Hello,

We supply motion equipment to companies that build driving and flight simulators. They fit it under their own seats and cockpits. We need a low electric platform with three axes: heave, pitch and roll. Please plan for 150 a year.

It must carry 200 kg, with the centre of gravity up to 500 mm above the mounting face and an inertia of up to 65 kg m² about the tilt axes. We need at least 160 mm of heave. From mid-height, with the centre held there, it must pitch and roll at least 15° each way. Around mid-height we want 200 mm/s, 40°/s and 300°/s².

Cockpits are boarded from floor level, so the parked height must stay under 450 mm. The footprint is limited to 950 × 900 mm and the mass to 120 kg, as it is moved by pallet truck. Payload frames are bolted down with M8 screws, and the floor anchors are M8 too.

The supply is 230 V single phase, with an average input of no more than 700 W. Inverters and controller stand in our cabinets, and all leads must plug in on one side. If the power fails, the platform must stay where it stops. The stop function is category 1 to EN 60204-1. A light must show from every side that the platform is live.

It works indoors, in dry rooms, for several hours a day. The simulator builder fences it. A fitter must be able to change a lead or a sensor without taking a drive apart.

The maker is a sheet-metal and machining shop. It has no coded welder, and it won't make moulds or casting patterns for this volume.

Regards,
Purchasing, motion equipment

---

**What one leg has to carry**

Three support points are enough for heave, pitch and roll. I put them 293.5 mm from the centre, so one point stands 440 mm from the line through the other two. Pitching 15° about a fixed centre then moves a point 293.5 × sin 15° = 76 mm each way. That and the 160 mm of heave ask for nearly the same stroke.

Level, each leg carries (200 + 10 kg of frame) × 9.81 / 3 = 690 N. I calculate with 340°/s² to keep some margin over the 300 asked for. That adds 65 × 5.93 / 0.44 = 876 N. At 24° of tilt the high payload, 540 mm above the support points, adds 1,962 × 0.54 × sin 24° / 0.44 = 979 N. The sum is about 2,550 N. I design each leg for 4,500 N, which leaves a factor of 1.8 for combined movements and hard stops.

**Legs that also guide the frame**

Three upright screw actuators are the obvious choice. With 160 mm of stroke and some 200 mm for nut, bearings and end joints they would just fit under 450 mm. But with a ball at each end they don't stop the frame from sliding or turning, so a splined centre post would have to be added.

Instead each leg is a crank, a yoke hinged on it and a ball joint on top, all moving in one radial vertical plane. Each leg holds its ball in its plane. Three legs take away sway, surge and yaw, and leave the three movements we want.

The crank is 91 mm long and the yoke 299 mm from pin to ball. Parked, the crank hangs plumb. It swings inward and up to 160°, which lifts the frame by 181 mm, from 392 to 573 mm. Using almost the whole half turn keeps the crank short and the parked height low. The price is that speed fades toward both ends of the stroke.

**A drive between two cranks**

The worst moment for a crank comes when it is about level while the other two legs are at the top. The frame then tilts about 11.5°, and the leg carries 690 + 480 + 876 = 2,046 N. On 91 mm that is 186 N m; I take 190.

An in-line planetary gearbox would waste less power. It would also point the motor along the crank shaft: the motor is 192 mm long and there are 154 mm between the cranks. And by itself it wouldn't hold the load. A worm gearbox of size 63 lets the motor point to the platform's centre, and its hollow shaft drives a crank on each side.

At 60:1, 1,500 rpm gives 150°/s, or 238 mm/s at the crank pin. The 3.5 N m motor gives 3.5 × 60 × 0.62 = 130 N m, the gearbox's own rating. From rest the worm is only 36% efficient, so the inverter allows 9 A there: 11.25 × 60 × 0.36 = 243 N m. The limit drops to 5.2 A at speed, which keeps the peak near 240 N m, under twice the gearbox's rating. R.m.s. torque in hard pitching is estimated at 83 N m and has to be tested.

An efficiency under one half at rest also means that the load can't drive the worm back. A 2 N m brake in each motor backs this up: 2 × 60 = 120 N m even without friction, against an estimated 119 N m at most for a tilted payload at rest. The margin comes from the worm's friction.

**Cranks and yokes in bolted plate**

With no welder and no castings, the moving pieces are laser-cut plate around turned pieces. A crank is two 5 mm S235 plates, 18 mm apart, on a C45 hub and a bearing housing. Six M5 screws at each end clamp it, and dowels place it. The hub is pressed on a 24 mm seat and keyed, so reversals find no play there; the worm keeps its normal backlash.

The yoke is two 5 mm plates, 25 mm apart, arched over the drive. A single rod beside one crank would be simpler, but would load the gearbox on one side and twist under side forces. The yoke's legs stand outside the cranks; their edges start 122 mm from the middle, and the shaft's end screws stop at 117 mm.

Each yoke stands on two 42CrMo4 stubs in sealed 3202 bearings. A stub's load of 2,250 N acts 40 mm before the first of two hollow dowels, which are 30 mm apart. That dowel takes 2,250 × 70 / 30 = 5.3 kN, or 6 kN if the sides share unevenly. Over two sections of 19.3 mm² this is 155 MPa of shear. The dowels slip into reamed plate holes, so any plate fits any pair of stubs and nothing is drilled at assembly.

**A ball joint that tilts far enough**

An M16 rod end rated 23 kN carries 4,500 N five times over, but normally tilts only 15°. Full roll needs 22°. Turned spacers on both sides carry the ball's sphere on to a 14.6 mm neck, which gives 27°.

**Top frame**

Three folded 3 mm channels, 45 mm deep, join three bolted corners. Each corner is a stack of 6 mm pad, 3 mm bracket and beam flanges, and 5 mm under plate. The pads have countersunk assembly bolts, so payload frames lie flat. Five M8 holes run through each corner.

**Housing, heat and light**

The feet are 10 mm plate on rubber pads, with two 9 mm anchor holes each. Gearbox rails, shims and side plates are clamped on them by four M8 bolts. Rails and shims are blackened, because paint under those bolts would settle. Feet and side plates must be masked there; the model still has them painted all over. Panels, hoods and covers are 3 mm DC01, cut and folded; most of their screws go into nuts pressed into panels and side plates.

The inverters hold the average input to 0.7 kW. Each gearbox is then estimated to lose 75 W, which case, foot and side plates should shed without a fan. The centre enclosure is vented at floor, panels and lid. A red lamp stands 13 mm out of the slope behind each drive, tilted about 22° toward the middle; with three of them at 120° one should show from any side, through the gap under the top frame.

**Leads and stopping**

Motors, encoders and home switches all stay on the base, so no cable crosses a moving joint. Three power, three encoder and one 24 V socket sit in the rear panel, and beside them a locking earth socket. With only a lug on each foot, the site's earth wire would have to be screwed on at three places round the platform. The socket's bare body earths the panel; from there green and yellow wires lead by way of the floor plate and under the gearboxes to the lugs on the feet.

The inverters ramp down in 0.2 s, the brakes close at rest, and a safety relay then cuts the torque. The relay also has an input for a switch on the builder's gate, and the instructions demand that switch: a fence alone wouldn't keep the cranks still with someone inside. An open gate stops the platform in the same way, and it starts again only after a reset from outside.

**Assembly and service**

Each drive is built on its own foot. The geared motor comes in from the nose and is set down on its rails, and nuts go in through low side windows. Cranks are pressed on against the shaft's far end, which spares the gearbox bearings. Three drives are then joined by panels and floor plate, wired from above and covered. Yokes and top frame follow in setting jigs. Lead clips are screwed from above, so a lead comes out with only covers removed. A home switch is unscrewed through the low side window, with the crank swung up. Only worm and brake hold the raised frame then, and under the frame itself there are only sheet covers to stand a support on. So six props must come in the box, 50 mm aluminium bars 220 mm long, which aren't in the model yet. They stand on the floor under the yokes' pivot stubs, whose undersides are 151 + 91 × cos 20° − 14 = 222 mm up at full height. Each can take its 690 / 2 = 345 N of frame and payload, and 62 mm stay free beside the switch for an angled key. The instructions allow work under the raised frame only with all six in place.

**Check against the brief**

- Payload of 200 kg, 500 mm high, 65 kg m²: drive torque met by calculation, 190 N m against a 240 N m peak, of which about 226 is left at a start once rotor and worm are accelerated; to be tested under load. Fatigue of shafts, cranks, yokes and dowels has yet to be worked out.
- Heave: met, 181 mm.
- Pitch and roll from a held centre: met, about 17° and 20°. If the centre may move, 23.9° and 21.9°.
- Speed around mid-height: met, about 238 mm/s, 46°/s in pitch and 53°/s in roll. Heave stays over 200 mm/s only in about the middle 100 mm.
- 300°/s²: met by calculation, as the 190 N m include 340°/s²; to be tested.
- Parked height: met, 392 mm.
- Footprint: met, 855 × 776 mm over feet and yokes. The nominal 838 × 794 mm should not be used for site drawings.
- Mass: met, nominally 100 kg; the pieces add up to about 105 kg. Only 5 mm stay free under the floor screws, so a pallet truck needs a pallet; how to lift the platform off it is still to be settled.
- M8 payload and floor fixings, 230 V: met.
- All leads plugged in on one side: met, for power, encoder, 24 V and earth leads.
- 700 W average: met only once the inverters' limit of 0.7 kW is lowered by what controller and 24 V supply draw; gearbox temperature to be tested.
- Holding without power and stop category 1: met in design, to be tested.
- Light on every side: to be tested with a cockpit fitted, which may hide the lamps from above.
- Lead and sensor change: met in design for leads and home switches, to be tested with the top frame on, as the covers must come out between the yokes; missed for the encoders, which are built into the motors (step 2).
- 150 a year without moulds, patterns or welds: met.
- Dry rooms, several hours a day: the finishes suit dry rooms; the life of gearboxes, bearings and rod ends isn't shown. To calculate it, I must ask the buyer for the hours and years.

Some weak spots stay open, and the first needs step 1 below. There is no upper mechanical stop: software ends the travel near dead centre, and steel blocks catch the cranks only on the outward side. Short torque peaks pass the gearbox's continuous rating and come within a tenth of its short-term 260 N m, so the current limits must be set by measured torque. A brake closing at full speed would put about 260 N m on a crank, which leaves nothing spare: the gearbox's maker must confirm it, or the gearbox must grow. The cranks and yokes move in the open, so the platform depends on the builder's fence and its gate switch. The buyer has yet to be asked whether builders will fit that switch.

**To do next**

Neither of these changes is in the model that follows yet, and both hold up its release:

1. Give each crank pair a fixed stop at the top of its travel. Where it sits, and how it takes a crank arriving at full speed, has to be worked out.
2. Choose a motor whose encoder comes off at the rear with only the lid removed. It may be longer and dearer; check that the leads still pass between the three motors and that the encoder can be drawn off there.

design.py (build123d, millimetres) builds the pieces and their assembly, and ends with product, the parts list, where each made piece names the folder of its shop programs. Its other words: bodies: what moves as one, the first standing still; joins: how the copies of a body hold; joints: a tree, each at 0 in the pose drawn; loops: pins that close a linkage; couples: gears, screws, belts and cables; cables: drawn only; order: each copy with the way it comes from, and how far; show: about six seconds of the product at work; carries: the load of its use; yearly: how many are made in a year; spec: the ratings, loads, sizes and flows of such a product; turn: leaves its place by turning; drives: what moves each axis; tools: tool points with their payload; unit: two parts of one bought reducer or screw; tolerances: datums, sizes and fits that matter, by piece. Part 1 of 3:

FILE: design.py
"""Low-profile three-axis motion platform for 200 kg: three crank-and-yoke legs under a triangular top frame.

A leg has its own frame: x across the leg (t), y outward from the centre (r), z up. Panels and beams
lie between two legs, with y outward as well. The platform stands parked, its cranks hanging plumb.
"""
import functools
import math

from build123d import *


# ---------------------------------------------------------------- linkage
HEIGHT = 392
SHAFT_R, SHAFT_Z = 354, 151
CRANK = 91
YOKE = 299  # crank pin to ball
BALL_R = 293.5
CRANK_RANGE = [-15, 170]  # inward and up, about from dead centre to dead centre: 23.9 degrees of pitch one way, over 25.1 the other
PIN_RANGE = [-11, 175]  # what the cranks' range asks of the yoke on its pins
MIDDLE, RAISED = 85, 160  # crank angles at the neutral height, and at 573 mm
BALL_TILT = 25
PIN_Z = SHAFT_Z - CRANK
YOKE_LEAN = math.asin((SHAFT_R - BALL_R) / YOKE)
BALL_Z = PIN_Z + YOKE * math.cos(YOKE_LEAN)
PAYLOAD = 200
LEG_LOAD, CRANK_LOAD = 4500, 190

# ---------------------------------------------------------------- sheet and fasteners
SHEET, BEND_R = 3, 3
FOLD = SHEET + BEND_R  # from a square corner to the start of its bend
SEAM = 0.5
PITCH = {3: 0.5, 4: 0.7, 5: 0.8, 6: 1, 8: 1.25, 10: 1.5, 12: 1.75, 16: 2}
TAP_DRILL = {3: 2.5, 4: 3.3, 5: 4.2, 6: 5, 8: 6.8, 16: 14}
CLEAR = {3: 3.4, 4: 4.5, 5: 5.5, 6: 6.6, 8: 9, 10: 10.2}
CAP_HEAD = {3: (5.5, 2.5), 5: (8.5, 4), 6: (10, 5), 8: (13, 6), 10: (16, 8)}  # ISO 4762: head, key
NUT = {5: (8, 4.7, 6.2), 6: (10, 5.2, 7), 8: (13, 6.8, 9.2), 10: (16, 8.4, 11.4), 12: (18, 10.8, 14.4), 16: (24, 8, 8)}  # flats, hexagon, with insert
WASHER = {3: (3.2, 7, 0.5), 6: (6.4, 12, 1.6), 10: (10.5, 30, 2.5), 12: (13, 20, 2)}
TOOTHED_WASHER = (5.3, 10, 0.6)
SERRATED = (8.4, 13, 0.8)  # under one screw of each joint of two covers, no wider than its head
FLANGE_NUT = {6: (10, 14.2, 1.1, 6, 6), 8: (13, 17.9, 1.2, 7, 9.4)}  # flats, flange, its edge, hexagon, with insert
LUG_T, LUG_BARREL, LUG_LENGTH = 1, 3.1, 21  # ring terminal: tongue, height of the wire, reach
SUNK = 0.2  # a countersunk head lies so far under the face
COUNTERSINK = {d: 2.24 * d + 2 * SUNK for d in (6, 8)}
CLINCH_HOLE, CLINCH_D, CLINCH_H, CLINCH_SHANK = 10.5, 12.7, 5.5, 1.4
RIVET_D, RIVET_HOLE = 4.8, 5.1  # the coat closes the hole to 4.95
KEY_W, KEY_H, KEY_SEAT, KEY_RISE = 8, 7, 4, 3.3  # DIN 6885 on shafts of 22 to 30: depths in the shaft and in the hub
KEYWAY_W = KEY_W - 0.03  # the middle of P9: the keys are tapped in

# ---------------------------------------------------------------- worm gearbox, catalogue size 63, worm underneath
RATIO = 60  # the ratio at which this size still holds its load at rest and loses least
WORM_DROP = 63
BOX_HALF, BOX_SIDE, BOX_DROP, BOX_WALL = 72, 51.5, 102, 7
BOX_WEB, BOX_RECESS = 30, 6
BOX_FLANGE_T, BOX_FLANGE_D, BOX_CIRCLE, BOX_THREAD = 53, 110, 95, 16
BOX_HUB_T, BOX_HUB_D = 56, 45
BOX_HOLE_T, BOX_HOLE_Y, BOX_NOSE_DROP = 42.5, 50, 80
BOX_INPUT, BOX_PLUG_DROP = 95, 12
BELL_T, BELL_NECK = 8, 62  # the input flange has plain holes
SET_SCREW_AT, SET_SCREW_L = 11.5 - BOX_INPUT, 8  # locks the worm's hollow end on the motor shaft
WHEEL_D, WHEEL_W, WORM_D = 99, 28, 26
WORM_Z = SHAFT_Z - WORM_DROP
BOX_Z = SHAFT_Z - BOX_DROP

# ---------------------------------------------------------------- servo motor on an IEC 71 B14 face, which stands 4.5 clear of the side plates
MOTOR_TORQUE, MOTOR_AMPS = 3.5, 2.8  # rated
# The worm loses most as it starts, so the inverter's current limit goes by speed: rpm of the worm, the gearbox's efficiency, amperes
CURRENT_LIMIT = [(0, 0.36, 9), (100, 0.46, 7), (500, 0.54, 6), (1400, 0.62, 5.2)]
CRANK_PEAK = round(min(MOTOR_TORQUE * amps / MOTOR_AMPS * RATIO * efficiency for _, efficiency, amps in CURRENT_LIMIT), -1)  # N m, from rest to full speed
MOTOR_R = SHAFT_R - BOX_INPUT
MOTOR_FLANGE, MOTOR_FLANGE_T, MOTOR_SPIGOT, MOTOR_SPIGOT_L, MOTOR_CIRCLE = 105, 14, 70, 2.5, 85
MOTOR_THREAD, MOTOR_STUD, MOTOR_STUD_IN = 12, 25, 10  # four M6 studs stand in the motor's face
MOTOR_BODY, MOTOR_ACROSS, MOTOR_LENGTH, MOTOR_CAP = 90, 88, 165, 27
MOTOR_SHAFT_D, MOTOR_SHAFT_L, MOTOR_KEY = 14, 30, 5
STATOR_D, ROTOR_D, STATOR_FROM, STATOR_L = 80, 50, 28, 75
BRAKE_FROM, BRAKE_L, BRAKE_D = 125, 36, 76
POWER_AT, ENCODER_AT = 75, 150  # sockets, behind the motor's face
SOCKET_STUB = 8
POWER_PLUG = (23, 27, 24, 44)  # thread, body, height of the barrel's axis, barrel length
ENCODER_PLUG = (12, 16, 16, 30)
MOTOR_HOLES = [(sx * MOTOR_CIRCLE / 2 / math.sqrt(2), sy * MOTOR_CIRCLE / 2 / math.sqrt(2)) for sx in (1, -1) for sy in (1, -1)]

# ---------------------------------------------------------------- foot
PAD_T, FOOT_T, SHIM_T, RAIL = 10, 10, 6, 20
FOOT_Z = PAD_T + FOOT_T
FOOT_HALF = [(89, 281, 3), (89, 301, 4), (68, 330, 6), (68, 374, 6), (114, 396, 4), (114, 413, 4), (90, 442, 4)]
PAD_OUTLINE = [(22, 281, 3), (88, 281, 3), (88, 300, 5), (76, 309, 5), (66, 316, 2), (71, 321, 2), (67, 330, 6), (67, 357, 2), (59, 361, 2), (59, 378, 2), (67, 382, 2), (67, 410, 5), (56, 426, 3), (22, 426, 3)]
ANCHOR = (73, 295)
RAIL_T, RAIL_L = 41, 142
RAIL_PIN, RAIL_PIN_Y, RAIL_PIN_CLEAR = (6, 30, 1.2), 25, 6.4  # spring pins ISO 8752 grip in foot and rail, and pilot shim and side plate
STOP_T, STOP_R, STOP_SIZE, STOP_SCREWS, STOP_THREAD = 91, 408, (28, 12, 20), 16, 12
EARTH = (-45.5, 436)  # a like hole on the other side stays free
FOOT_HOLES = [(s * BOX_HOLE_T, SHAFT_R + e * BOX_HOLE_Y) for s in (1, -1) for e in (-1, 1)]
RAIL_PINS = [(s * RAIL_T, SHAFT_R + e * RAIL_PIN_Y) for s in (1, -1) for e in (-1, 1)]
PAD_HOLES, PAD_HOLE = FOOT_HOLES[:2], 20  # the foot bolts come out through the pads
STOP_HOLES = [(s * STOP_T + e * STOP_SCREWS / 2, STOP_R) for s in (1, -1) for e in (-1, 1)]

# ---------------------------------------------------------------- drive housing
SIDE_T = 60
SIDE_Z = FOOT_Z + SHIM_T
TOP_Z = SHAFT_Z + BOX_HALF + SHEET
NOSE_R = SHAFT_R + BOX_HALF + SHEET
TAB_T = 32  # the tabs and the foot flange reach in to here
NOSE_TAB = (50, 83)
TOP_TAB = (233, 281)
TOP_SCREW_T, HOOD_SCREW_R, NECK_SCREW_R = 42, 269.5, 244.5
SHAFT_OPENING = 30
FLAP_R, FLAP_TIP, FLAP_Z, FLAP_HEEL = 298, (329, SHAFT_Z + 1), 117, 362
HIGH_WINDOW = [(246, 150, 6), (283, 150, 6), (283, 199, 4), (229, 199, 6)]
LOW_WINDOW = (290, 415, 48, 82)
NOSE_WINDOW = [(0, 116, 9), (22.5, 150, 6), (22.5, 178, 2), (-22.5, 178, 2), (-22.5, 150, 6)]
TOP_SLOT, HOOD_SLOT_R, NECK_SLOT_R = (34, 23, 25), 338, 218  # half widths, length
TOP_SEAM = [(56.5, 257), (33, 257), (27, 267)]
BACKING_T = SIDE_T - SHEET - BOX_FLANGE_T
NUT_PLATE, NUT_PLATE_DROP = (16, 24, 8), 7  # too long to turn in the gearbox's pocket
MITRE_SCREWS = [(43, 51), (53, 40)]  # from the shaft
LABEL, LABEL_T, LABEL_Z, LABEL_RIVET = (54, 23), 1.5, 100, 21

# ---------------------------------------------------------------- centre enclosure
FLOOR_Z = 13
PANEL_Z, PANEL_TOP, PANEL_R, PANEL_LEAN = FLOOR_Z + SHEET, 206, 233.5, math.radians(10.5)
LID_Z = PANEL_TOP + SHEET
WING_R, WING_Z, WING_LEAN, WING_SWEEP = 276, 22, 0.35, math.tan(math.radians(30))
WING_EDGE = 63.5
WING_NOTCH = [(WING_EDGE, 176), (98, 138, 6), (98, 96, 6), (WING_EDGE, 60)]  # the crank's heel passes here
WING_SCREWS = [(74.5, 197), (114, 148), (111, 80), (76, 45)]
EAR = [(86, 209, 6), (123, 160, 6), (123, 70, 6), (88, 33, 6)]  # the side plate's flange behind the wing
VENT_SIDE, VENT_ROWS = 34, [(142, (-42, 0, 42)), (28, (-98, -61, None, 61, 98))]
PANEL_WINDOW = [(43, 28, 3), (26, 57, 3)]
LID_SCREW_R, LID_SCREW_PITCH, LID_EDGE_R, LID_FLANGE_R = 180.5, 63, 193, 167
FLOOR_SCREW_R, FLOOR_SCREWS, FLOOR_FLANGE_R = 214.5, (-128, -43, 43, 128), 202
LID_SEAM = [(50, 120), (62, 130)]
LID_SLOTS, NECK_SLOTS, SLOT_W = [(66, 55), (76, 52), (86, 48), (96, 45), (106, 42)], [(133, 31), (143, 28)], 5
LID_WINDOW = [(55, 120, 4), (29, 160, 4)]
FLOOR_EDGE = [(137, 229, 5), (168, 212, 8)]
FLOOR_VENTS, FLOOR_VENT_R, FLOOR_VENT_SIDE = (-5, 87), 103, 70
POWER_LEAD, ENCODER_LEAD, HOME_LEAD = 10, 6, 4
CLIP_W, CLIP_WALL, CLIP_LEGS, CLIP_REACH = 10, 1.2, 2.6, {4: 10, 6: 11, 10: 13}  # nylon P-clips; the reach is from lead to screw
CLIP_T, CLIP_R = 52, (170, 95)  # beside the motor, where a driver comes down on the screws
CLIP_HOLES = [(CLIP_T + CLIP_REACH[HOME_LEAD], r) for r in CLIP_R]
POST, POST_H, POST_FLATS, POST_THREAD = (-5, 80), 60, 7, 10  # carries the two long leads of the front motor
EARTH_STUD, PANEL_STUD = (22, 56), (-39, 76)  # on the floor plate and on the rear panel
FOOT_STUD = (-62, 172)  # on the floor plate beside each motor, in the leg's frame, for the wire to its foot
RAMP_TOP_R, RAMP_FOOT_R, RAMP_HALF = 203, 162, 128
RAMP = math.atan2(TOP_Z - LID_Z, RAMP_TOP_R - RAMP_FOOT_R)
POWER_SOCKETS, ENCODER_SOCKETS, SUPPLY_SOCKET = [(0, 110), (-48, 110), (48, 110)], [(16, 76), (-62, 76), (62, 76)], (-16, 76)
EARTH_SOCKET, EARTH_REACH = (-85, 110), 12  # its bare body earths the panel, so no wire leaves its back
SOCKET_THREAD = 6  # in front of the panel
POWER_SOCKET, SMALL_SOCKET = (25, 23, 30, 22, 26, 48), (16, 12, 19, 16, 14, 26)  # panel thread, plug thread, flats, nose, back shell and its reach

# ---------------------------------------------------------------- lamps, boards, home switch
LAMP_AT = 22  # down the ramp
LENS, LENS_CORNER, LENS_EDGE = (120, 25, 13), 9, 2
LENS_RIB, LENS_RIB_CORNER = (112, 12, 3.5), 4
LENS_GROOVE, LENS_GROOVE_Z = (1.5, 1), 3.5  # width and depth
LENS_POCKET, LENS_POCKET_CORNER, LENS_SCREW, LENS_THREAD = (90, 14, 7), 3.5, 52, 8.5
BOARD_T, BOARD_CORNER = 1.6, 2
LAMP_BOARD, LAMP_PLUG = (116, 20), (39, 0)
JUNCTION_BOARD, JUNCTION_HOLES, STANDOFF = (96, 76), [(sx * 42, sy * 32) for sx in (1, -1) for sy in (1, -1)], 10
JUNCTION_FEED = (0, 30)
JUNCTION_HOME = [(-10, -30), (41, -8), (-41, 8)]
JUNCTION_LAMP = [(10, -30), (41, 8), (-41, -8)]
SWITCH, SWITCH_Z, SWITCH_SCREW = (32, 20, 8), 65, 11
LEAD_T = (BOX_SIDE + SIDE_T - SHEET) / 2  # its lead passes between gearbox and side plate
BRACKET_T, BRACKET_FACE, BRACKET_TOP, BRACKET_HALF = 3, 52, 78, 20

# ---------------------------------------------------------------- shaft and cranks
SHAFT_D, SHAFT_PLAY, SHAFT_THREAD = 25, 0.02, 21
# The hubs sit on 24 H7/s6, 0.014 to 0.048 tight: that grips 80 to 350 N m, and with the key in P9 keyways takes the 140 N m of one crank without lash
HUB_BORE, HUB_PRESS, HUB_LEAD = 24, 0.04, (0.4, 1.5)
CRANK_T, PLATE_T, HUB_W, CAP_T, COVER_T = 77, 5, 18, 4, 3
HUB_LENGTH = HUB_W + 2 * PLATE_T
CRANK_OUT = CRANK_T + HUB_LENGTH
SHAFT_HALF = CRANK_OUT - 1  # the caps stand clear of the shaft's ends, so that the end screws clamp hubs, spacers and wheel together
SHAFT_STEP = CRANK_T - 1.5
HUB_D, HUB_CIRCLE, TIP_D, TIP_CIRCLE, CAP_MARGIN = 62, 50, 56, 45, 0.25
HEEL, HEEL_W = 32, 13  # a lug under the pin; it meets the stop block if the crank runs 30 degrees outward
SPIGOT_D, SPIGOT_PLAY = 38, 0.04
CRANK_WINDOW = (37, 22)
HUB_DOWEL, HOUSING_DOWELS = -HUB_CIRCLE / 2, (TIP_CIRCLE / 2, -TIP_CIRCLE / 2)  # on the crank's centre line
DOWEL_D, DOWEL_SLIP = 4, 4.05  # ISO 2338 m6, reamed H7 in hub and housing and free in the plates
SHIM = (25, 35, 0.5)  # DIN 988, picked in steps of 0.1 by the measured wheel, spacers and cranks, so that the stubs' shoulders stand apart within 0.05
SPACER_D, SPACER_BORE, SPACER_L = 31, 25.2, CRANK_T - BOX_HUB_T - SHIM[2]
WHEEL_KEY, HUB_KEY = 80, HUB_LENGTH
BEARING, BEARING_SPLIT = (15, 35, 15.9), 21  # 3202
SEAT_D, SEAT_DEPTH = BEARING[1] - 0.018, 16  # K7, from its lower limit, for the ring that turns under the load
BEARING_SHOULDER, COVER_BORE = 30, 24
BEARING_T = CRANK_T + PLATE_T + HUB_W - SEAT_DEPTH
CHAMFER = 0.5

# ---------------------------------------------------------------- yoke
YOKE_T, YOKE_GAP = 5, 25
YOKE_TOP, YOKE_UNDER = 257, 206
YOKE_HALF = [(62, YOKE_UNDER, 30), (131, 138, 35), (122, -8, 2), (171, -8, 2), (184, 159, 35), (86, YOKE_TOP, 35)]
STUB_BOLTS, SPACER_BOLTS, CROWN_BOLTS = [(132, 0), (162, 0)], [(153, 83), (116, 191)], [(20, 217), (20, 247)]
YOKE_SPACER_D = 14
CROWN = (60, YOKE_TOP - YOKE_UNDER)
CROWN_THREAD = 30
STUB_D, STUB_FROM, STUB_END, STUB_FLAT, NECK_D = 28, 121, 174, 172.5, 22
# A hollow dowel round each stub screw is pressed into the stub, and its ends slip into the plates. The inner one takes 6 kN: 155 MPa of shear, 95 on the plates
STUB_HOLE, STUB_MOUTH = 8, 0.4  # reamed H7 in stub and plates, with a chamfer at each mouth
SLEEVE_PRESS, SLEEVE_PLAY, SLEEVE_BORE, SLEEVE_CHAMFER = 0.02, 0.06, 6.2, 0.3  # p6 in the middle and cd6 at the ends, under the washers
SLEEVE_L, SLEEVE_SEAT = YOKE_GAP + 2 * YOKE_T - 0.6, YOKE_GAP - 1
STUB_TIP, STUB_THREAD, JOURNAL_L, ABUTMENT_D = 64, 18.5, 14.5, 20
JOURNAL_D = BEARING[0] + 0.008  # the upper limit of j6
STUB_SHOULDER = BEARING_T + BEARING[2]
ROD_END = dict(bore=16, ball=28.58, ball_w=21, race=33, eye=42, eye_w=15, length=66, thread=40)  # ISO 12240-4 series K, M16

# ---------------------------------------------------------------- top frame
PAD_PLATE, UNDER_PLATE = 6, 5
BEAM_Z = HEIGHT - PAD_PLATE
UNDER_Z = BEAM_Z - SHEET - UNDER_PLATE
MOUNT_HALF = [(83, 178, 10), (45, 245, 10), (45, 341, 6)]
UNDER_HALF = [(80, 179, 10), (43, 243, 10), (43, 341, 6)]
PAYLOAD_HOLE = 8.4  # for M8 bolts through the whole corner, with nuts below
PAYLOAD_HOLES = [(0, 325), (0, 265), (0, 192.5), (37, 200), (-37, 200)]
BEAM_R, BEAM_LEAN, BEAM_DEPTH, BEAM_INNER_R, BEAM_LIP_R = 168.3, math.radians(12.5), 45, 138, 141
BEAM_TOP_HALF, BEAM_LIP_HALF = 186, 168
BEAM_BOLT_R, BEAM_BOLTS = 150, (133, 163)
BEAM_VENTS, BEAM_VENT_PITCH, BEAM_VENT_SIDE, BEAM_VENT_AT = 9, 35.3, 21, 17
SKIRT_T, SKIRT_R, SKIRT_Z = 50, 249, 367
SKIRT_LEG = [(267, SKIRT_Z, 3), (253, BEAM_Z - BEAM_DEPTH, 3), (231, BEAM_Z - BEAM_DEPTH, 2)]
BRACKET_TONGUE_R, BRACKET_NOTCH = 180, (16, 8)  # the tongue fills the gap between pad and under plate at every payload hole
CLEVIS_T, CLEVIS_W, CLEVIS_HALF, CLEVIS_FOOT, CLEVIS_BOLT = 21, 20, 45.5, 13, 34
CLEVIS_SEAT = UNDER_Z - BALL_Z
CLEVIS_LUG = (22, 12, 20)  # half widths at root and tip, depth under the bolt
# Wide-angle spacers: each carries the ball's sphere on to its neck, so the race bears fully, and the eye clears, to 27 degrees instead of 15
BALL_SPACER = dict(spigot=15.96, spigot_l=10, sphere=ROD_END["ball"] - 0.04, shoulder=19, neck=14.6, base=21)
CLEVIS_HOLES = [(s * (CLEVIS_T + CLEVIS_W / 2), BALL_R + e * CLEVIS_BOLT) for s in (1, -1) for e in (-1, 1)]


# ================================================================ helpers
def turned(point, degrees):
    """A point of the plan, turned about the centre."""
    c, s = math.cos(math.radians(degrees)), math.sin(math.radians(degrees))
    return (point[0] * c - point[1] * s, point[0] * s + point[1] * c, *point[2:])


def both(half):
    """The corners of a symmetric outline from those of its right half."""
    return [*half, *[(-p[0], *p[1:]) for p in reversed(half)]]


def outline(corners):
    """A face through corners (x, y) or (x, y, radius)."""
    with BuildSketch() as sketch:
        Polygon(*[p[:2] for p in corners], align=None)
        for x, y, radius in (p for p in corners if len(p) > 2):
            fillet(sketch.vertices().sort_by_distance((x, y, 0))[0], radius)
    return sketch.sketch


def half_section(points):
    """Half of a round piece's section through (radius, z), to be revolved about z."""
    return Plane.XZ * outline(points)


def triangle(x, base, side, upright, radius):
    """An equilateral vent with round corners, in a row that stands on base."""
    high = side * math.sqrt(3) / 2
    foot, tip = (base, base + high) if upright else (base + high - radius, base - radius)
    return outline([(x - side / 2, foot, radius), (x + side / 2, foot, radius), (x, tip, radius)])


def top_slot(r):
    wide, narrow, length = TOP_SLOT
    return outline(both([(wide, r, 3), (narrow, r + length, 3)]))


def louvre(r, half):
    return outline(both([(half + 1, r - SLOT_W / 2, 1), (half - 1, r + SLOT_W / 2, 1)]))


def setback(degrees, radius=FOLD):
    return radius * math.tan(math.radians(abs(degrees)) / 2)


def bend(flat, start, end, degrees, thick=SHEET, radius=BEND_R):
    """Adds a bend along an edge of the sheet that lies under the plane flat, to the right of start-end; positive folds it
    away from that face. Gives the next flat's plane: origin at the start, x along the bend, y away from it."""
    a, b, up = flat.from_local_coords(start[:2]), flat.from_local_coords(end[:2]), flat.z_dir
    along = (b - a).normalized()
    axis = Axis(a - up * (radius + thick), -along) if degrees > 0 else Axis(a + up * radius, along)
    revolve(Face(Wire.make_polygon([a, b, b - up * thick, a - up * thick])), axis, abs(degrees))
    swing = lambda v: v.rotate(Axis((0, 0, 0), axis.direction), abs(degrees))
    return Plane(axis.position + swing(a - axis.position), x_dir=along, z_dir=swing(up))


def on(plane, points):
    """Points in space (with a corner radius, if any) as corners of a sketch on that plane."""
    return [(*tuple(plane.to_local_coords(Vector(p[:3])))[:2], *p[3:]) for p in points]


def tap_drill_depth(d, thread):
    return thread + 3 * PITCH[d]


def tapped_hole(d, thread):
    """The room of a blind tapped hole that goes down from z = 0."""
    core, deep = TAP_DRILL[d] / 2, tap_drill_depth(d, thread)
    with BuildPart() as hole:
        revolve(half_section([(0, 0), (d / 2, 0), (d / 2, -thread), (core, -thread), (core, -deep), (0, -deep - 0.6 * core)]), Axis.Z)
    return hole.part


def wing_point(t, z, depth=0):
    """The point across t at height z on a wing of the enclosure, or so deep under its face."""
    return Vector(t, WING_R - WING_LEAN * (z - WING_Z) - WING_SWEEP * (t - SIDE_T) - depth / WING_NORMAL.Y, z)


WING_NORMAL = Vector(WING_SWEEP, 1, WING_LEAN).normalized()
PANEL_FACE = Plane((0, PANEL_R, PANEL_Z), x_dir=(-1, 0, 0), z_dir=(0, math.cos(PANEL_LEAN), math.sin(PANEL_LEAN)))
RAMP_FACE = Plane((0, RAMP_TOP_R, TOP_Z), x_dir=(1, 0, 0), z_dir=(0, -math.sin(RAMP), math.cos(RAMP)))
NOSE_FACE = Plane((0, NOSE_R, 0), x_dir=(-1, 0, 0), z_dir=(0, 1, 0))
YOKE_PLANE = Plane((0, SHAFT_R, PIN_Z), x_dir=(-1, 0, 0), z_dir=(0, math.cos(YOKE_LEAN), math.sin(YOKE_LEAN)))
BEAM_HOLES = [turned((s * at, BEAM_BOLT_R), 60 * s) for s in (1, -1) for at in BEAM_BOLTS]  # in a leg's frame
FLOOR_CLIP_HOLES = [turned(at, 180 + 120 * k) for k in range(3) for at in CLIP_HOLES]


# ================================================================ foot
def make_foot_plate():
    with BuildPart() as foot:
        with BuildSketch():
            add(outline(both(FOOT_HALF)))
            with Locations(*both([ANCHOR])):
                Circle(CLEAR[8] / 2, mode=Mode.SUBTRACT)
            with Locations(*both([EARTH])):
                Circle(5 / 2, mode=Mode.SUBTRACT)  # M5
            with Locations(*RAIL_PINS):
                Circle(RAIL_PIN[0] / 2, mode=Mode.SUBTRACT)
        extrude(amount=FOOT_T)
        for d, holes in ((8, FOOT_HOLES), (6, STOP_HOLES)):
            with Locations(*[Pos(*at) * Rot(180, 0, 0) for at in holes]):
                CounterSinkHole(CLEAR[d] / 2, COUNTERSINK[d] / 2, FOOT_T, 90)
    return foot.part


def make_floor_pad():
    with BuildPart() as pad:
        with BuildSketch():
            add(outline(PAD_OUTLINE))
            with Locations(ANCHOR):
                Circle(CLEAR[8] / 2, mode=Mode.SUBTRACT)
            with Locations(*PAD_HOLES):
                Circle(PAD_HOLE / 2, mode=Mode.SUBTRACT)
        extrude(amount=PAD_T)
    return pad.part


def rail(thick, pin_hole):
    with BuildPart() as bar:
        with BuildSketch():
            Rectangle(RAIL, RAIL_L)
            with Locations(*[(BOX_HOLE_T - RAIL_T, e * BOX_HOLE_Y) for e in (1, -1)]):
                Circle(CLEAR[8] / 2, mode=Mode.SUBTRACT)
            with Locations(*[(0, e * RAIL_PIN_Y) for e in (1, -1)]):
                Circle(pin_hole / 2, mode=Mode.SUBTRACT)
        extrude(amount=thick)
    return bar.part


def make_rail_shim():
    return rail(SHIM_T, RAIL_PIN_CLEAR)


def make_gearbox_rail():
    return rail(RAIL, RAIL_PIN[0])


def make_stop_block():
    with BuildPart() as block:
        Box(*STOP_SIZE, align=(Align.CENTER, Align.CENTER, Align.MIN))
        with Locations(*[Pos(e * STOP_SCREWS / 2, 0) * Rot(180, 0, 0) for e in (1, -1)]):
            add(tapped_hole(6, STOP_THREAD), mode=Mode.SUBTRACT)
    return block.part


# ================================================================ drive housing
@functools.cache
def make_side_plate_right():
    face = Plane.YZ.offset(SIDE_T)
    ear_angle = math.degrees(math.acos(WING_NORMAL.X))
    back = lambda z: (wing_point(SIDE_T, z, SHEET).Y + setback(ear_angle, BEND_R) * math.hypot(1, WING_LEAN), z)
    tab_z, foot_z, nose = TOP_Z - SHEET - FOLD, SIDE_Z + FOLD, NOSE_R - FOLD
    rail_from, rail_to = SHAFT_R - RAIL_L / 2, nose - SHEET
    reach = SIDE_T - FOLD - TAB_T
    with BuildPart() as plate:
        with BuildSketch(face):
            add(outline([back(foot_z), (rail_to, foot_z), (nose, foot_z + SHEET), (nose, NOSE_TAB[1]), (nose - 2, NOSE_TAB[1]), (nose - 2, NOSE_TAB[1] + SHEET),
                         (NOSE_R, NOSE_TAB[1] + SHEET), (NOSE_R, FLAP_Z - 1), (FLAP_HEEL - 1, FLAP_Z - 1), (FLAP_HEEL - 1, SHAFT_Z),
                         (FLAP_TIP[0] - 1, FLAP_TIP[1]), (FLAP_R - 1, TOP_Z - FOLD), (FLAP_R - 3.5, TOP_Z),
                         (TOP_TAB[1] + SHEET, TOP_Z), (TOP_TAB[1] + SHEET, tab_z - 2), (TOP_TAB[1], tab_z - 2), (TOP_TAB[1], tab_z),
                         (TOP_TAB[0], tab_z), (TOP_TAB[0], tab_z - 2), (TOP_TAB[0] - SHEET, tab_z - 2), (TOP_TAB[0] - SHEET, TOP_Z), back(TOP_Z)]))
            with Locations((SHAFT_R, SHAFT_Z)):
                Circle(SHAFT_OPENING, mode=Mode.SUBTRACT)
            add(outline(HIGH_WINDOW), mode=Mode.SUBTRACT)
            r0, r1, z0, z1 = LOW_WINDOW
            add(outline([(r0, z0, 6), (r1, z0, 6), (r1, z1, 3), (r0, z1, 3)]), mode=Mode.SUBTRACT)
        extrude(amount=-SHEET)
        # flange in the foot's stack, tab on the gearbox's nose, tab under the top covers
        stack = [(d, (t, r, SIDE_Z)) for d, holes in ((CLEAR[8], FOOT_HOLES), (RAIL_PIN_CLEAR, RAIL_PINS)) for t, r in holes if t > 0]
        for start, end, holes in (((rail_to, foot_z), (rail_from, foot_z), stack),
                                  ((nose, NOSE_TAB[1]), (nose, NOSE_TAB[0]), [(CLEAR[8], (BOX_HOLE_T, NOSE_R, SHAFT_Z - BOX_NOSE_DROP))]),
                                  ((TOP_TAB[0], tab_z), (TOP_TAB[1], tab_z), [(CLINCH_HOLE, (TOP_SCREW_T, r, TOP_Z)) for r in (HOOD_SCREW_R, NECK_SCREW_R)])):
            tab, length = bend(face, start, end, 90), math.dist(start, end)
            with BuildSketch(tab):
                add(outline([(0, 0), (length, 0), (length, reach, 2), (0, reach, 2)]))
                for d, at in holes:
                    with Locations(*on(tab, [at])):
                        Circle(d / 2, mode=Mode.SUBTRACT)
            extrude(amount=-SHEET)
        # ear behind the panel's wing
        start, end = back(EAR[-1][1] + 2), back(EAR[0][1] + 1)
        ear = bend(face, start, end, -ear_angle)
        with BuildSketch(ear):
            add(outline([(0, 0), (math.dist(start, end), 0), *on(ear, [(*wing_point(t, z, SHEET), radius) for t, z, radius in EAR])]))
            with Locations(*on(ear, [tuple(wing_point(*at)) for at in WING_SCREWS])):
                Circle(CLINCH_HOLE / 2, mode=Mode.SUBTRACT)
        extrude(amount=-SHEET)
    return plate.part


def make_side_plate_left():
    with BuildPart() as plate:
        add(mirror(make_side_plate_right(), Plane.YZ, mode=Mode.PRIVATE))
    return plate.part


def make_hood():
    top = Plane.XY.offset(TOP_Z)
    half, nose, brow, wide = SIDE_T - FOLD, NOSE_R - FOLD, TOP_Z - FOLD, SIDE_T - SHEET - SEAM
    with BuildPart() as hood:
        with BuildSketch(top):
            add(outline(both([*TOP_SEAM[::-1], (wide, FLAP_R - SHEET), (half - 2, FLAP_R - SHEET), (half - 2, FLAP_R), (half, FLAP_R), (half, nose - SHEET), (half - SHEET, nose)])))
            add(top_slot(HOOD_SLOT_R), mode=Mode.SUBTRACT)
            with Locations(*both([(TOP_SCREW_T, HOOD_SCREW_R)])):
                Circle(CLEAR[8] / 2, mode=Mode.SUBTRACT)
        extrude(amount=-SHEET)
        bend(top, (SHEET - half, nose), (half - SHEET, nose), 90)
        with BuildSketch(NOSE_FACE):
            add(outline(both([(TAB_T - SEAM, NOSE_TAB[0]), (TAB_T - SEAM, NOSE_TAB[1] + SEAM, 2), (half, NOSE_TAB[1] + SEAM), (half, FLAP_Z - SHEET), (half - 6, FLAP_Z - SHEET), (half - 6, FLAP_Z),
                              (half, FLAP_Z), (half, brow - SHEET), (half - SHEET, brow)])))
            add(outline(NOSE_WINDOW), mode=Mode.SUBTRACT)
            with Locations(*both([(LABEL_RIVET, LABEL_Z)])):
                Circle(RIVET_HOLE / 2, mode=Mode.SUBTRACT)
        extrude(amount=-SHEET)
        # on each side, a flap from the top and one from the nose meet in a mitre that runs to the shaft
        for s in (1, -1):
            bend(top, *[(s * half, nose - SHEET), (s * half, FLAP_R)][::s], 90)
            bend(NOSE_FACE, *[(-s * half, FLAP_Z), (-s * half, brow - SHEET)][::s], 90)
            with BuildSketch(Plane.YZ.offset(s * (SIDE_T - SHEET / 2))):
                add(outline([(FLAP_R, brow), FLAP_TIP, (SHAFT_R - 0.7, SHAFT_Z), (nose - SHEET, brow - 2.3), (nose - SHEET, brow)]))
                add(outline([(nose, brow - SHEET), (nose - 2.3, brow - SHEET), (SHAFT_R + 0.7, SHAFT_Z), (FLAP_HEEL, SHAFT_Z), (FLAP_HEEL, FLAP_Z), (nose, FLAP_Z)]))
                with Locations((SHAFT_R, SHAFT_Z)):
                    Circle(SHAFT_OPENING, mode=Mode.SUBTRACT)
                    with Locations((BOX_CIRCLE / 2, 0), (0, BOX_CIRCLE / 2)):
                        Circle(CLEAR[8] / 2, mode=Mode.SUBTRACT)
                    with Locations(*MITRE_SCREWS):
                        Circle(CLEAR[4] / 2, mode=Mode.SUBTRACT)
            extrude(amount=SHEET / 2, both=True)
    return hood.part


def make_backing_plate():
    with BuildPart() as plate:
        with BuildSketch():
            add(outline([(-13, -13), (63, -13, 5), (63, 52, 5), (52, 63, 5), (-13, 63, 5)]))
            Circle(SHAFT_OPENING + 4, mode=Mode.SUBTRACT)
            with Locations((BOX_CIRCLE / 2, 0), (0, BOX_CIRCLE / 2)):
                Circle(CLEAR[8] / 2, mode=Mode.SUBTRACT)
            with Locations(*MITRE_SCREWS):
                Circle(4 / 2, mode=Mode.SUBTRACT)  # M4
        extrude(amount=BACKING_T)
    return plate.part


def make_nut_plate():
    width, length, thick = NUT_PLATE
    with BuildPart() as plate:
        with BuildSketch():
            with Locations((0, length / 2 - NUT_PLATE_DROP)):
                RectangleRounded(width, length, 2)
            Circle(8 / 2, mode=Mode.SUBTRACT)  # M8
        extrude(amount=thick)
    return plate.part


def make_label_plate():
    with BuildPart() as label:
        with BuildSketch():
            RectangleRounded(*LABEL, 6)
            with Locations(*both([(LABEL_RIVET, 0)])):
                Circle(RIVET_HOLE / 2, mode=Mode.SUBTRACT)
        extrude(amount=LABEL_T)
    return label.part


def make_switch_bracket():
    base = Plane.XY.offset(BRACKET_T)
    edge, inner, end = BRACKET_FACE - 2 * BRACKET_T, BOX_WEB + 0.5, -BOX_HOLE_Y - 11  # the gearbox's web keeps it square
    with BuildPart() as bracket:
        with BuildSketch(base):
            add(outline([(inner, BRACKET_HALF, 3), (inner, end, 3), (BOX_SIDE, end, 3), (BOX_SIDE, -BRACKET_HALF - 3), (edge - 2, -BRACKET_HALF - 3), (edge - 2, -BRACKET_HALF),
                         (edge, -BRACKET_HALF), (edge, BRACKET_HALF)]))
            with Locations((BOX_HOLE_T, -BOX_HOLE_Y)):
                Circle(CLEAR[8] / 2, mode=Mode.SUBTRACT)
        extrude(amount=-BRACKET_T)
        upright = bend(base, (edge, BRACKET_HALF), (edge, -BRACKET_HALF), -90, BRACKET_T, BRACKET_T)
        floor = BOX_Z + BOX_WALL
        with BuildSketch(upright):
            high = BRACKET_TOP - floor - 2 * BRACKET_T
            add(outline([(0, 0), (2 * BRACKET_HALF, 0), (2 * BRACKET_HALF, high, 3), (0, high, 3)]))
            with Locations(*on(upright, [(0, e * SWITCH_SCREW, SWITCH_Z - floor) for e in (1, -1)])):
                Circle(3 / 2, mode=Mode.SUBTRACT)  # M3
        extrude(amount=-BRACKET_T)
    return bracket.part


# ================================================================ centre enclosure
@functools.cache
def make_side_panel():
    into_panel = lambda v: v.rotate(Axis.Z, 60)  # from the frame of the leg beside it
    lean = math.degrees(PANEL_LEAN)
    wing_angle = into_panel(WING_NORMAL).get_angle(PANEL_FACE.z_dir)
    corner = Plane(into_panel(wing_point(SIDE_T, WING_Z)), z_dir=into_panel(WING_NORMAL)).offset(-FOLD)
    edge = lambda v: (PANEL_FACE.to_local_coords(corner.intersect(Axis(PANEL_FACE.from_local_coords((0, v, -FOLD)), (1, 0, 0)))).X, v)
    low, high = setback(90 + lean), (PANEL_TOP - PANEL_Z) / math.cos(PANEL_LEAN) - setback(90 - lean)
    foot, head = edge(low + SHEET), edge(high - SHEET)
    sill, brow = edge(low)[0] - 4, edge(high)[0] - 4
    with BuildPart() as panel:
        with BuildSketch(PANEL_FACE):
            add(outline([(0, low), (sill, low), foot, head, (brow, high), (0, high)]))
        extrude(amount=-SHEET)
        wing = bend(PANEL_FACE, head, foot, wing_angle)
        with BuildSketch(wing):
            corners = [(125, 19), (WING_EDGE, WING_Z), *WING_NOTCH[::-1], (WING_EDGE, TOP_Z - 1), (125, LID_Z - 1)]
            add(outline([(0, 0), (math.dist(head, foot), 0), *on(wing, [(*into_panel(wing_point(*p[:2])), *p[2:]) for p in corners])]))
            with Locations(*on(wing, [tuple(into_panel(wing_point(*at))) for at in WING_SCREWS])):
                Circle(CLEAR[8] / 2, mode=Mode.SUBTRACT)
        extrude(amount=-SHEET)
        lid_flange = bend(PANEL_FACE, (0, high), (brow, high), 90 - lean)
        with BuildSketch(lid_flange):
            reach = lid_flange.origin.Y - LID_FLANGE_R
            add(outline([(0, 0), (brow, 0), (brow, reach, 4), (0, reach)]))
        extrude(amount=-SHEET)
        floor_flange = bend(PANEL_FACE, (sill, low), (0, low), 90 + lean)
        with BuildSketch(floor_flange):
            reach, flare = floor_flange.origin.Y - FLOOR_FLANGE_R, FLOOR_SCREWS[-1] + 11 - sill
            add(outline([(0, 0), (sill, 0), (sill, reach), (-flare, reach, 4), (-flare, 6, 3)]))
        extrude(amount=-SHEET)
        mirror(about=Plane.YZ)
        with BuildSketch(PANEL_FACE):
            for base, row in VENT_ROWS:
                for k, x in enumerate(row):
                    add(outline(both(PANEL_WINDOW)) if x is None else triangle(x, base, VENT_SIDE, k % 2 == 0, 2))
        extrude(amount=-SHEET, mode=Mode.SUBTRACT)
        with Locations(*[(e * LID_SCREW_PITCH, LID_SCREW_R, PANEL_TOP) for e in (-1, 0, 1)], *[(x, FLOOR_SCREW_R, PANEL_Z + SHEET) for x in FLOOR_SCREWS]):
            Hole(CLINCH_HOLE / 2, SHEET)
    return panel.part


def make_rear_panel():
    with BuildPart() as panel:
        add(make_side_panel())
        with BuildSketch(PANEL_FACE):
            for thread, holes in ((POWER_SOCKET[0], POWER_SOCKETS), (SMALL_SOCKET[0], [*ENCODER_SOCKETS, SUPPLY_SOCKET, EARTH_SOCKET])):
                with Locations(*holes):
                    Circle((thread + 0.3) / 2)
            with Locations(PANEL_STUD):
                Circle(CLEAR[5] / 2)
        extrude(amount=-SHEET, mode=Mode.SUBTRACT)
    return panel.part


def lid_corner(r):
    """Where the lid's edge along a panel crosses the radius r of a leg."""
    return ((LID_EDGE_R - r / 2) / math.cos(math.radians(30)), r)


def make_neck_cover():
    top, lid, ramp = Plane.XY.offset(TOP_Z), Plane.XY.offset(LID_Z), math.degrees(RAMP)
    wide, crest = SIDE_T - SHEET - SEAM, RAMP_TOP_R + setback(ramp)
    toe = RAMP_FOOT_R - setback(ramp, BEND_R)
    with BuildPart() as cover:
        with BuildSketch(top):
            add(outline(both([(wide, crest), *[(t, r - SEAM) for t, r in TOP_SEAM]])))
            add(top_slot(NECK_SLOT_R), mode=Mode.SUBTRACT)
            with Locations(*both([(TOP_SCREW_T, NECK_SCREW_R)])):
                Circle(CLEAR[8] / 2, mode=Mode.SUBTRACT)
        extrude(amount=-SHEET)
        bend(top, (wide, crest), (-wide, crest), ramp)
        with BuildSketch(RAMP_FACE):
            length = (TOP_Z - LID_Z) / math.sin(RAMP) - setback(ramp, BEND_R)
            add(outline(both([(RAMP_HALF, -length), (RAMP_HALF - 1, 3 - length), (wide + 4, -3), (wide, -setback(ramp))])))
            with Locations((0, -LAMP_AT)):
                RectangleRounded(*LENS_POCKET[:2], LENS_POCKET_CORNER, mode=Mode.SUBTRACT)
                with Locations(*both([(LENS_SCREW, 0)])):
                    Circle(CLEAR[3] / 2, mode=Mode.SUBTRACT)
        extrude(amount=-SHEET)
        bend(RAMP_FACE, (RAMP_HALF, -length), (-RAMP_HALF, -length), -ramp)
        with BuildSketch(lid):
            add(outline(both([*[(t - SEAM, r + SEAM) for t, r in LID_SEAM], lid_corner(LID_SEAM[-1][1] + SEAM), (RAMP_HALF, toe)])))
            for slot in NECK_SLOTS:
                add(louvre(*slot), mode=Mode.SUBTRACT)
            with Locations(*both([turned((-LID_SCREW_PITCH, LID_SCREW_R), -60)])):
                Circle(CLEAR[8] / 2, mode=Mode.SUBTRACT)
        extrude(amount=-SHEET)
    return cover.part


def make_lid():
    seam = [(t, r - SEAM) for t, r in LID_SEAM] + [lid_corner(LID_SEAM[-1][1] - SEAM)]
    with BuildPart() as lid:
        with BuildSketch():
            add(outline([turned(p, 120 * k) for k in range(3) for p in both(seam[::-1])]))
            for k in range(3):
                for slot in LID_SLOTS:
                    add(Rot(0, 0, 120 * k) * louvre(*slot), mode=Mode.SUBTRACT)
                add(Rot(0, 0, 120 * k - 60) * outline(both(LID_WINDOW)), mode=Mode.SUBTRACT)
            with PolarLocations(LID_SCREW_R, 3, 30):
                Circle(CLEAR[8] / 2, mode=Mode.SUBTRACT)
        extrude(amount=SHEET)
    return lid.part


def make_floor_plate():
    with BuildPart() as floor:
        with BuildSketch():
            add(outline([turned(p, 120 * k) for k in range(3) for p in both(FLOOR_EDGE[::-1])]))
            for k in range(3):
                for x in FLOOR_VENTS:
                    add(Rot(0, 0, 120 * k) * triangle(x, FLOOR_VENT_R, FLOOR_VENT_SIDE, True, 4), mode=Mode.SUBTRACT)
            with Locations(*[turned((x, FLOOR_SCREW_R), 120 * k) for k in range(3) for x in FLOOR_SCREWS]):
                Circle(CLEAR[8] / 2, mode=Mode.SUBTRACT)
            with Locations(*JUNCTION_HOLES):
                Circle(CLEAR[3] / 2, mode=Mode.SUBTRACT)
            with Locations(EARTH_STUD, *[turned(FOOT_STUD, 180 + 120 * k) for k in range(3)]):
                Circle(CLEAR[5] / 2, mode=Mode.SUBTRACT)
            with Locations(POST):
                Circle(CLEAR[4] / 2, mode=Mode.SUBTRACT)
            with Locations(*FLOOR_CLIP_HOLES):
                Circle(4 / 2, mode=Mode.SUBTRACT)  # M4
        extrude(amount=SHEET)
    return floor.part


def make_lamp_lens():
    (length, width, high), (wide, deep) = LENS, LENS_GROOVE
    with BuildPart() as lens:
        with BuildSketch():
            RectangleRounded(length, width, LENS_CORNER)
        extrude(amount=high - LENS_RIB[2])
        fillet(lens.edges().group_by(Axis.Z)[-1], LENS_EDGE)
        with BuildSketch(Plane.XY.offset(high - LENS_RIB[2])):
            RectangleRounded(*LENS_RIB[:2], LENS_RIB_CORNER)
        extrude(amount=LENS_RIB[2])
        with BuildSketch(Plane.XY.offset(LENS_GROOVE_Z)):
            RectangleRounded(length + 2, width + 2, LENS_CORNER + 1)
            RectangleRounded(length - 2 * deep, width - 2 * deep, LENS_CORNER - deep, mode=Mode.SUBTRACT)
        extrude(amount=wide, mode=Mode.SUBTRACT)
        with BuildSketch():
            RectangleRounded(*LENS_POCKET[:2], LENS_POCKET_CORNER)
        extrude(amount=LENS_POCKET[2], mode=Mode.SUBTRACT)
        with Locations(*[Pos(e * LENS_SCREW, 0) * Rot(180, 0, 0) for e in (1, -1)]):
            add(tapped_hole(3, LENS_THREAD), mode=Mode.SUBTRACT)
    return lens.part


def board(size, holes):
    with BuildPart() as bare:
        with BuildSketch():
            RectangleRounded(*size, BOARD_CORNER)
            with Locations(*holes):
                Circle(3.2 / 2, mode=Mode.SUBTRACT)
        extrude(amount=BOARD_T)
    return bare.part


def make_lamp_board():
    return board(LAMP_BOARD, both([(LENS_SCREW, 0)]))


def make_junction_board():
    return board(JUNCTION_BOARD, JUNCTION_HOLES)


# ================================================================ shaft and cranks
def ring_section(bore, outside, length, edge=CHAMFER):
    """A plain ring with all four edges broken."""
    a, b = bore / 2, outside / 2
    return [(a + edge, 0), (b - edge, 0), (b, edge), (b, length - edge), (b - edge, length), (a + edge, length), (a, length - edge), (a, edge)]


HUB_KEY_T = CRANK_T + HUB_KEY / 2
KEYWAYS = [(0, WHEEL_KEY + 0.2, SHAFT_D / 2 - KEY_SEAT), *[(e * HUB_KEY_T, HUB_KEY + KEY_W, HUB_BORE / 2 - KEY_SEAT) for e in (1, -1)]]  # middle, length, floor; the hubs' run out at the ends

def shaft_section():
    """One end of the shaft: the lead-in, the hub's seat and the step up to the middle."""
    seat, middle, (rise, lead) = (HUB_BORE + HUB_PRESS) / 2, (SHAFT_D - SHAFT_PLAY) / 2, HUB_LEAD
    return [(seat - rise, SHAFT_HALF), (seat, SHAFT_HALF - lead), (seat, SHAFT_STEP), (middle, SHAFT_STEP - lead)]


def make_drive_shaft():  # 25 f6, to slide into the gearbox's 25 H8 hollow shaft, between two seats 24 s6; DIN 6885 keyways in one line
    half = [(0, SHAFT_HALF), *shaft_section()]
    with BuildPart() as shaft:
        revolve(half_section([*half, *[(r, -z) for r, z in reversed(half)]]), Axis.Z)
        for at, length, floor in KEYWAYS:
            with BuildSketch(Plane((0, floor, at), x_dir=(0, 0, 1), z_dir=(0, 1, 0))):
                SlotOverall(length, KEYWAY_W)
            extrude(amount=KEY_H, mode=Mode.SUBTRACT)
        with Locations(Pos(0, 0, SHAFT_HALF), Pos(0, 0, -SHAFT_HALF) * Rot(180, 0, 0)):
            add(tapped_hole(8, SHAFT_THREAD), mode=Mode.SUBTRACT)
    return shaft.part


def make_shaft_spacer():
    with BuildPart() as spacer:
        revolve(half_section(ring_section(SPACER_BORE, SPACER_D, SPACER_L)), Axis.Z)
    return spacer.part


def hub_section():
    """One end of the hub: bore, the spigot for a crank plate, and the rim."""
    bore, spigot, rim, c = HUB_BORE / 2, (SPIGOT_D - SPIGOT_PLAY) / 2, HUB_D / 2, CHAMFER
    return [(bore, c), (bore + c, 0), (spigot - c, 0), (spigot, c), (spigot, PLATE_T), (rim - c, PLATE_T), (rim, PLATE_T + c)]


def make_crank_hub():  # 24 H7 with a DIN 6885 keyway
    half = hub_section()
    with BuildPart() as hub:
        revolve(half_section([*half, *[(r, HUB_LENGTH - z) for r, z in reversed(half)]]), Axis.Z)
        with BuildSketch():
            Rectangle(HUB_BORE / 2 + KEY_RISE, KEYWAY_W, align=(Align.MIN, Align.CENTER))
            with PolarLocations(HUB_CIRCLE / 2, 6, 30):
                Circle(CLEAR[5] / 2)
            with Locations((HUB_DOWEL, 0)):
                Circle(DOWEL_D / 2)
        extrude(amount=HUB_LENGTH, mode=Mode.SUBTRACT)
    return hub.part


def housing_bore():
    """From the mouth down the seat and through the shoulder."""
    seat, shoulder, floor, c = SEAT_D / 2, BEARING_SHOULDER / 2, HUB_W - SEAT_DEPTH, CHAMFER
    return [(seat + c, HUB_W), (seat, HUB_W - c), (seat, floor), (shoulder, floor), (shoulder, c), (shoulder + c, 0)]


def make_bearing_housing():
    with BuildPart() as housing:
        revolve(half_section([*ring_section(BEARING_SHOULDER, TIP_D, HUB_W)[1:5], *housing_bore()]), Axis.Z)
        with PolarLocations(TIP_CIRCLE / 2, 6):
            Hole(CLEAR[5] / 2)
        with Locations(*[(0, y) for y in HOUSING_DOWELS]):
            Hole(DOWEL_D / 2)
    return housing.part


def bolt_circle(d, y=0, start=0):
    return [(u, y + v) for u, v in (turned((d / 2, 0), start + 60 * k) for k in range(6))]


CRANK_BOLTS = [*bolt_circle(HUB_CIRCLE), *bolt_circle(TIP_CIRCLE, -CRANK)]
CRANK_DOWELS = [(0, HUB_DOWEL), *[(0, y - CRANK) for y in HOUSING_DOWELS]]


def make_crank_plate():
    hub, tip, sole = HUB_D / 2, TIP_D / 2, -CRANK - HEEL
    taper = math.degrees(math.asin((hub - tip) / CRANK))
    top, (x, y) = turned((hub, 0), -taper), turned((tip, 0), -taper)
    with BuildPart() as plate:
        with BuildSketch():
            add(outline([(-hub, 0), (-tip, sole, 3), (HEEL_W - tip, sole, 0.5), (HEEL_W - tip, -CRANK), (x, y - CRANK), top]))
            Circle(hub)
            Circle(SPIGOT_D / 2, mode=Mode.SUBTRACT)
            with Locations((0, -CRANK)):
                Circle(tip)
                Circle(BEARING_SHOULDER / 2, mode=Mode.SUBTRACT)
            with Locations((0, -CRANK / 2)):
                RectangleRounded(*CRANK_WINDOW, 3, mode=Mode.SUBTRACT)
            for d, holes in ((CLEAR[5], CRANK_BOLTS), (DOWEL_SLIP, CRANK_DOWELS)):
                with Locations(*holes):
                    Circle(d / 2, mode=Mode.SUBTRACT)
        extrude(amount=PLATE_T)
    return plate.part


def crank_cover(d, circle, bore, thick):
    with BuildPart() as cover:
        with BuildSketch():
            Circle(d / 2 - CAP_MARGIN)
            Circle(bore / 2, mode=Mode.SUBTRACT)
            with PolarLocations(circle / 2, 6):
                Circle(CLEAR[5] / 2, mode=Mode.SUBTRACT)
        extrude(amount=thick)
    return cover.part


def make_hub_cap():
    return crank_cover(HUB_D, HUB_CIRCLE, CLEAR[8], CAP_T)


def make_bearing_cover():
    return crank_cover(TIP_D, TIP_CIRCLE, COVER_BORE, COVER_T)


# ================================================================ yoke
def stub_section():
    """M12 end, journal 15 j6, neck and body; z = 0 is the shoulder that the bearing stands against."""
    tip, step, body, end = STUB_TIP - STUB_SHOULDER, -JOURNAL_L, STUB_FROM - STUB_SHOULDER, STUB_END - STUB_SHOULDER
    journal, neck, rim, c = JOURNAL_D / 2, NECK_D / 2, STUB_D / 2, CHAMFER
    return [(4.7, tip), (6, tip + 1.3), (6, step), (journal - c, step), (journal, step + c), (journal, 0),
            (ABUTMENT_D / 2, 0), (neck, 1), (neck, body - 3), (rim, body), (rim, end - c), (rim - c, end)]


def sleeve_mouths(piece):
    return [edge for edge in piece.edges().filter_by(GeomType.CIRCLE) if math.isclose(edge.radius, STUB_HOLE / 2)]


def make_pivot_stub():
    section = stub_section()
    with BuildPart() as stub:
        revolve(half_section([(0, section[0][1]), *section, (0, section[-1][1])]), Axis.Z)
        with Locations(*[(e * (YOKE_GAP + 5) / 2, 0, 0) for e in (1, -1)]):
            Box(5, STUB_D, STUB_FLAT - STUB_SHOULDER, align=(Align.CENTER, Align.CENTER, Align.MIN), mode=Mode.SUBTRACT)
        with Locations(*[Pos(0, 0, t - STUB_SHOULDER) * Rot(0, 90, 0) for t, _ in STUB_BOLTS]):
            Hole(STUB_HOLE / 2)
        chamfer(sleeve_mouths(stub), STUB_MOUTH)
    return stub.part


def make_yoke_plate():
    with BuildPart() as plate:
        with BuildSketch():
            add(outline(both(YOKE_HALF)))
            with Locations(*both([*SPACER_BOLTS, *CROWN_BOLTS])):
                Circle(CLEAR[6] / 2, mode=Mode.SUBTRACT)
            with Locations(*both(STUB_BOLTS)):
                Circle(STUB_HOLE / 2, mode=Mode.SUBTRACT)
        extrude(amount=YOKE_T)
        chamfer(sleeve_mouths(plate), STUB_MOUTH)
    return plate.part


def make_stub_sleeve():
    with BuildPart() as sleeve:
        Cylinder((STUB_HOLE - SLEEVE_PLAY) / 2, SLEEVE_L, align=(Align.CENTER, Align.CENTER, Align.MIN))
        chamfer(sleeve.edges().filter_by(GeomType.CIRCLE), SLEEVE_CHAMFER)
        with Locations((0, 0, SLEEVE_L / 2)):
            Cylinder((STUB_HOLE + SLEEVE_PRESS) / 2, SLEEVE_SEAT)
        Hole(SLEEVE_BORE / 2)
    return sleeve.part


def make_yoke_spacer():
    with BuildPart() as spacer:
        Cylinder(YOKE_SPACER_D / 2, YOKE_GAP, align=(Align.CENTER, Align.CENTER, Align.MIN))
        chamfer(spacer.edges().filter_by(GeomType.CIRCLE), CHAMFER)
        Hole(CLEAR[6] / 2)
    return spacer.part


def make_crown_block():
    width, high = CROWN
    with BuildPart() as block:
        with BuildSketch():
            RectangleRounded(width, YOKE_GAP, 2)
        extrude(amount=-high)
        add(tapped_hole(16, CROWN_THREAD), mode=Mode.SUBTRACT)
        with Locations(*[Pos(t, 0, v - YOKE_TOP) * Rot(90, 0, 0) for t, v in both(CROWN_BOLTS)]):
            Hole(CLEAR[6] / 2)
    return block.part


# ================================================================ top frame
def ball_spacer_section():
    """Spigot, shoulder, sphere (from the fifth point to the sixth), neck and base; z = 0 is the ball's flat."""
    size, flat = BALL_SPACER, ROD_END["ball_w"] / 2
    spigot, sphere, shoulder, neck, base = (size[k] / 2 for k in ("spigot", "sphere", "shoulder", "neck", "base"))
    on_sphere, length, c = lambda r: (r, math.sqrt(sphere ** 2 - r ** 2) - flat), CLEVIS_T - flat, CHAMFER
    return [(spigot - c, -size["spigot_l"]), (spigot, c - size["spigot_l"]), (spigot, 0), (shoulder, 0), on_sphere(shoulder), on_sphere(neck),
            (neck, 3.5), (base, length - 1.5), (base, length - c), (base - c, length)]


def make_ball_spacer():
    section, bore = ball_spacer_section(), CLEAR[10] / 2
    with BuildPart() as spacer:
        with BuildSketch(Plane.XZ):
            with BuildLine():
                Polyline(*section[5:], (bore, section[-1][1]), (bore, section[0][1]), *section[:5])
                RadiusArc(section[4], section[5], -BALL_SPACER["sphere"] / 2)
            make_face()
        revolve(axis=Axis.Z)
    return spacer.part


def make_clevis_block():
    seat, (root, tip, deep) = CLEVIS_SEAT, CLEVIS_LUG
    with BuildPart() as block:
        with BuildSketch():
            add(outline(both([(tip, -deep, 10), (root, seat - CLEVIS_FOOT, 3), (CLEVIS_HALF, seat - CLEVIS_FOOT), (CLEVIS_HALF, seat)])))
            Circle(CLEAR[10] / 2, mode=Mode.SUBTRACT)
        extrude(amount=CLEVIS_W)
        chamfer([edge for edge in block.edges().filter_by(GeomType.CIRCLE) if edge.is_closed], CHAMFER)
        with Locations(*[Pos(e * CLEVIS_BOLT, seat, CLEVIS_W / 2) * Rot(-90, 0, 0) for e in (1, -1)]):
            Hole(CLEAR[8] / 2, CLEVIS_FOOT)
    return block.part


def make_mounting_pad():
    with BuildPart() as pad:
        with BuildSketch():
            add(outline(both(MOUNT_HALF)))
            with Locations(*PAYLOAD_HOLES):
                Circle(PAYLOAD_HOLE / 2, mode=Mode.SUBTRACT)
        extrude(amount=-PAD_PLATE)
        for d, holes in ((8, CLEVIS_HOLES), (6, BEAM_HOLES)):
            with Locations(*holes):
                CounterSinkHole(CLEAR[d] / 2, COUNTERSINK[d] / 2, PAD_PLATE, 90)
    return pad.part


def make_under_plate():
    with BuildPart() as plate:
        with BuildSketch():
            add(outline(both(UNDER_HALF)))
            for d, holes in ((8, [*CLEVIS_HOLES, *PAYLOAD_HOLES]), (6, BEAM_HOLES)):
                with Locations(*holes):
                    Circle(CLEAR[d] / 2, mode=Mode.SUBTRACT)
        extrude(amount=UNDER_PLATE)
    return plate.part


def make_corner_bracket():
    half, root, nose = SKIRT_T - FOLD, SKIRT_R, MOUNT_HALF[-1][1]
    notch, deep = BRACKET_NOTCH
    beam_end = [turned((-BEAM_TOP_HALF - SEAM, r), -60) for r in (BEAM_INNER_R - SEAM, BEAM_INNER_R + 20)]
    tongue = ((BEAM_INNER_R - SEAM - BRACKET_TONGUE_R / 2) / math.cos(math.radians(30)), BRACKET_TONGUE_R, 3)
    with BuildPart() as bracket:
        with BuildSketch():
            add(outline(both([tongue, *beam_end, (half, root), (half, nose), (notch / 2, nose), (notch / 2, nose - deep, 2)])))
            with Locations(*CLEVIS_HOLES, *PAYLOAD_HOLES):
                Circle(CLEAR[8] / 2, mode=Mode.SUBTRACT)
            # the two outer holes lie by the edge and open toward the beams, whose flanges carry that side of the bolts
            with Locations(*[Pos(t, r) * Rot(0, 0, 90 - math.copysign(60, t)) for t, r in PAYLOAD_HOLES if t]):
                Rectangle(CLEAR[8], CLEAR[8], align=(Align.MIN, Align.CENTER), mode=Mode.SUBTRACT)
        extrude(amount=-SHEET)
        for s in (1, -1):
            bend(Plane.XY, *[(s * half, nose), (s * half, root)][::s], 90)
            with BuildSketch(Plane.YZ.offset(s * (SKIRT_T - SHEET / 2))):
                add(outline([(root, -FOLD), (nose, -FOLD), (nose, SKIRT_Z - BEAM_Z, 5), *[(r, z - BEAM_Z, radius) for r, z, radius in SKIRT_LEG]]))
            extrude(amount=SHEET / 2, both=True)
    return bracket.part
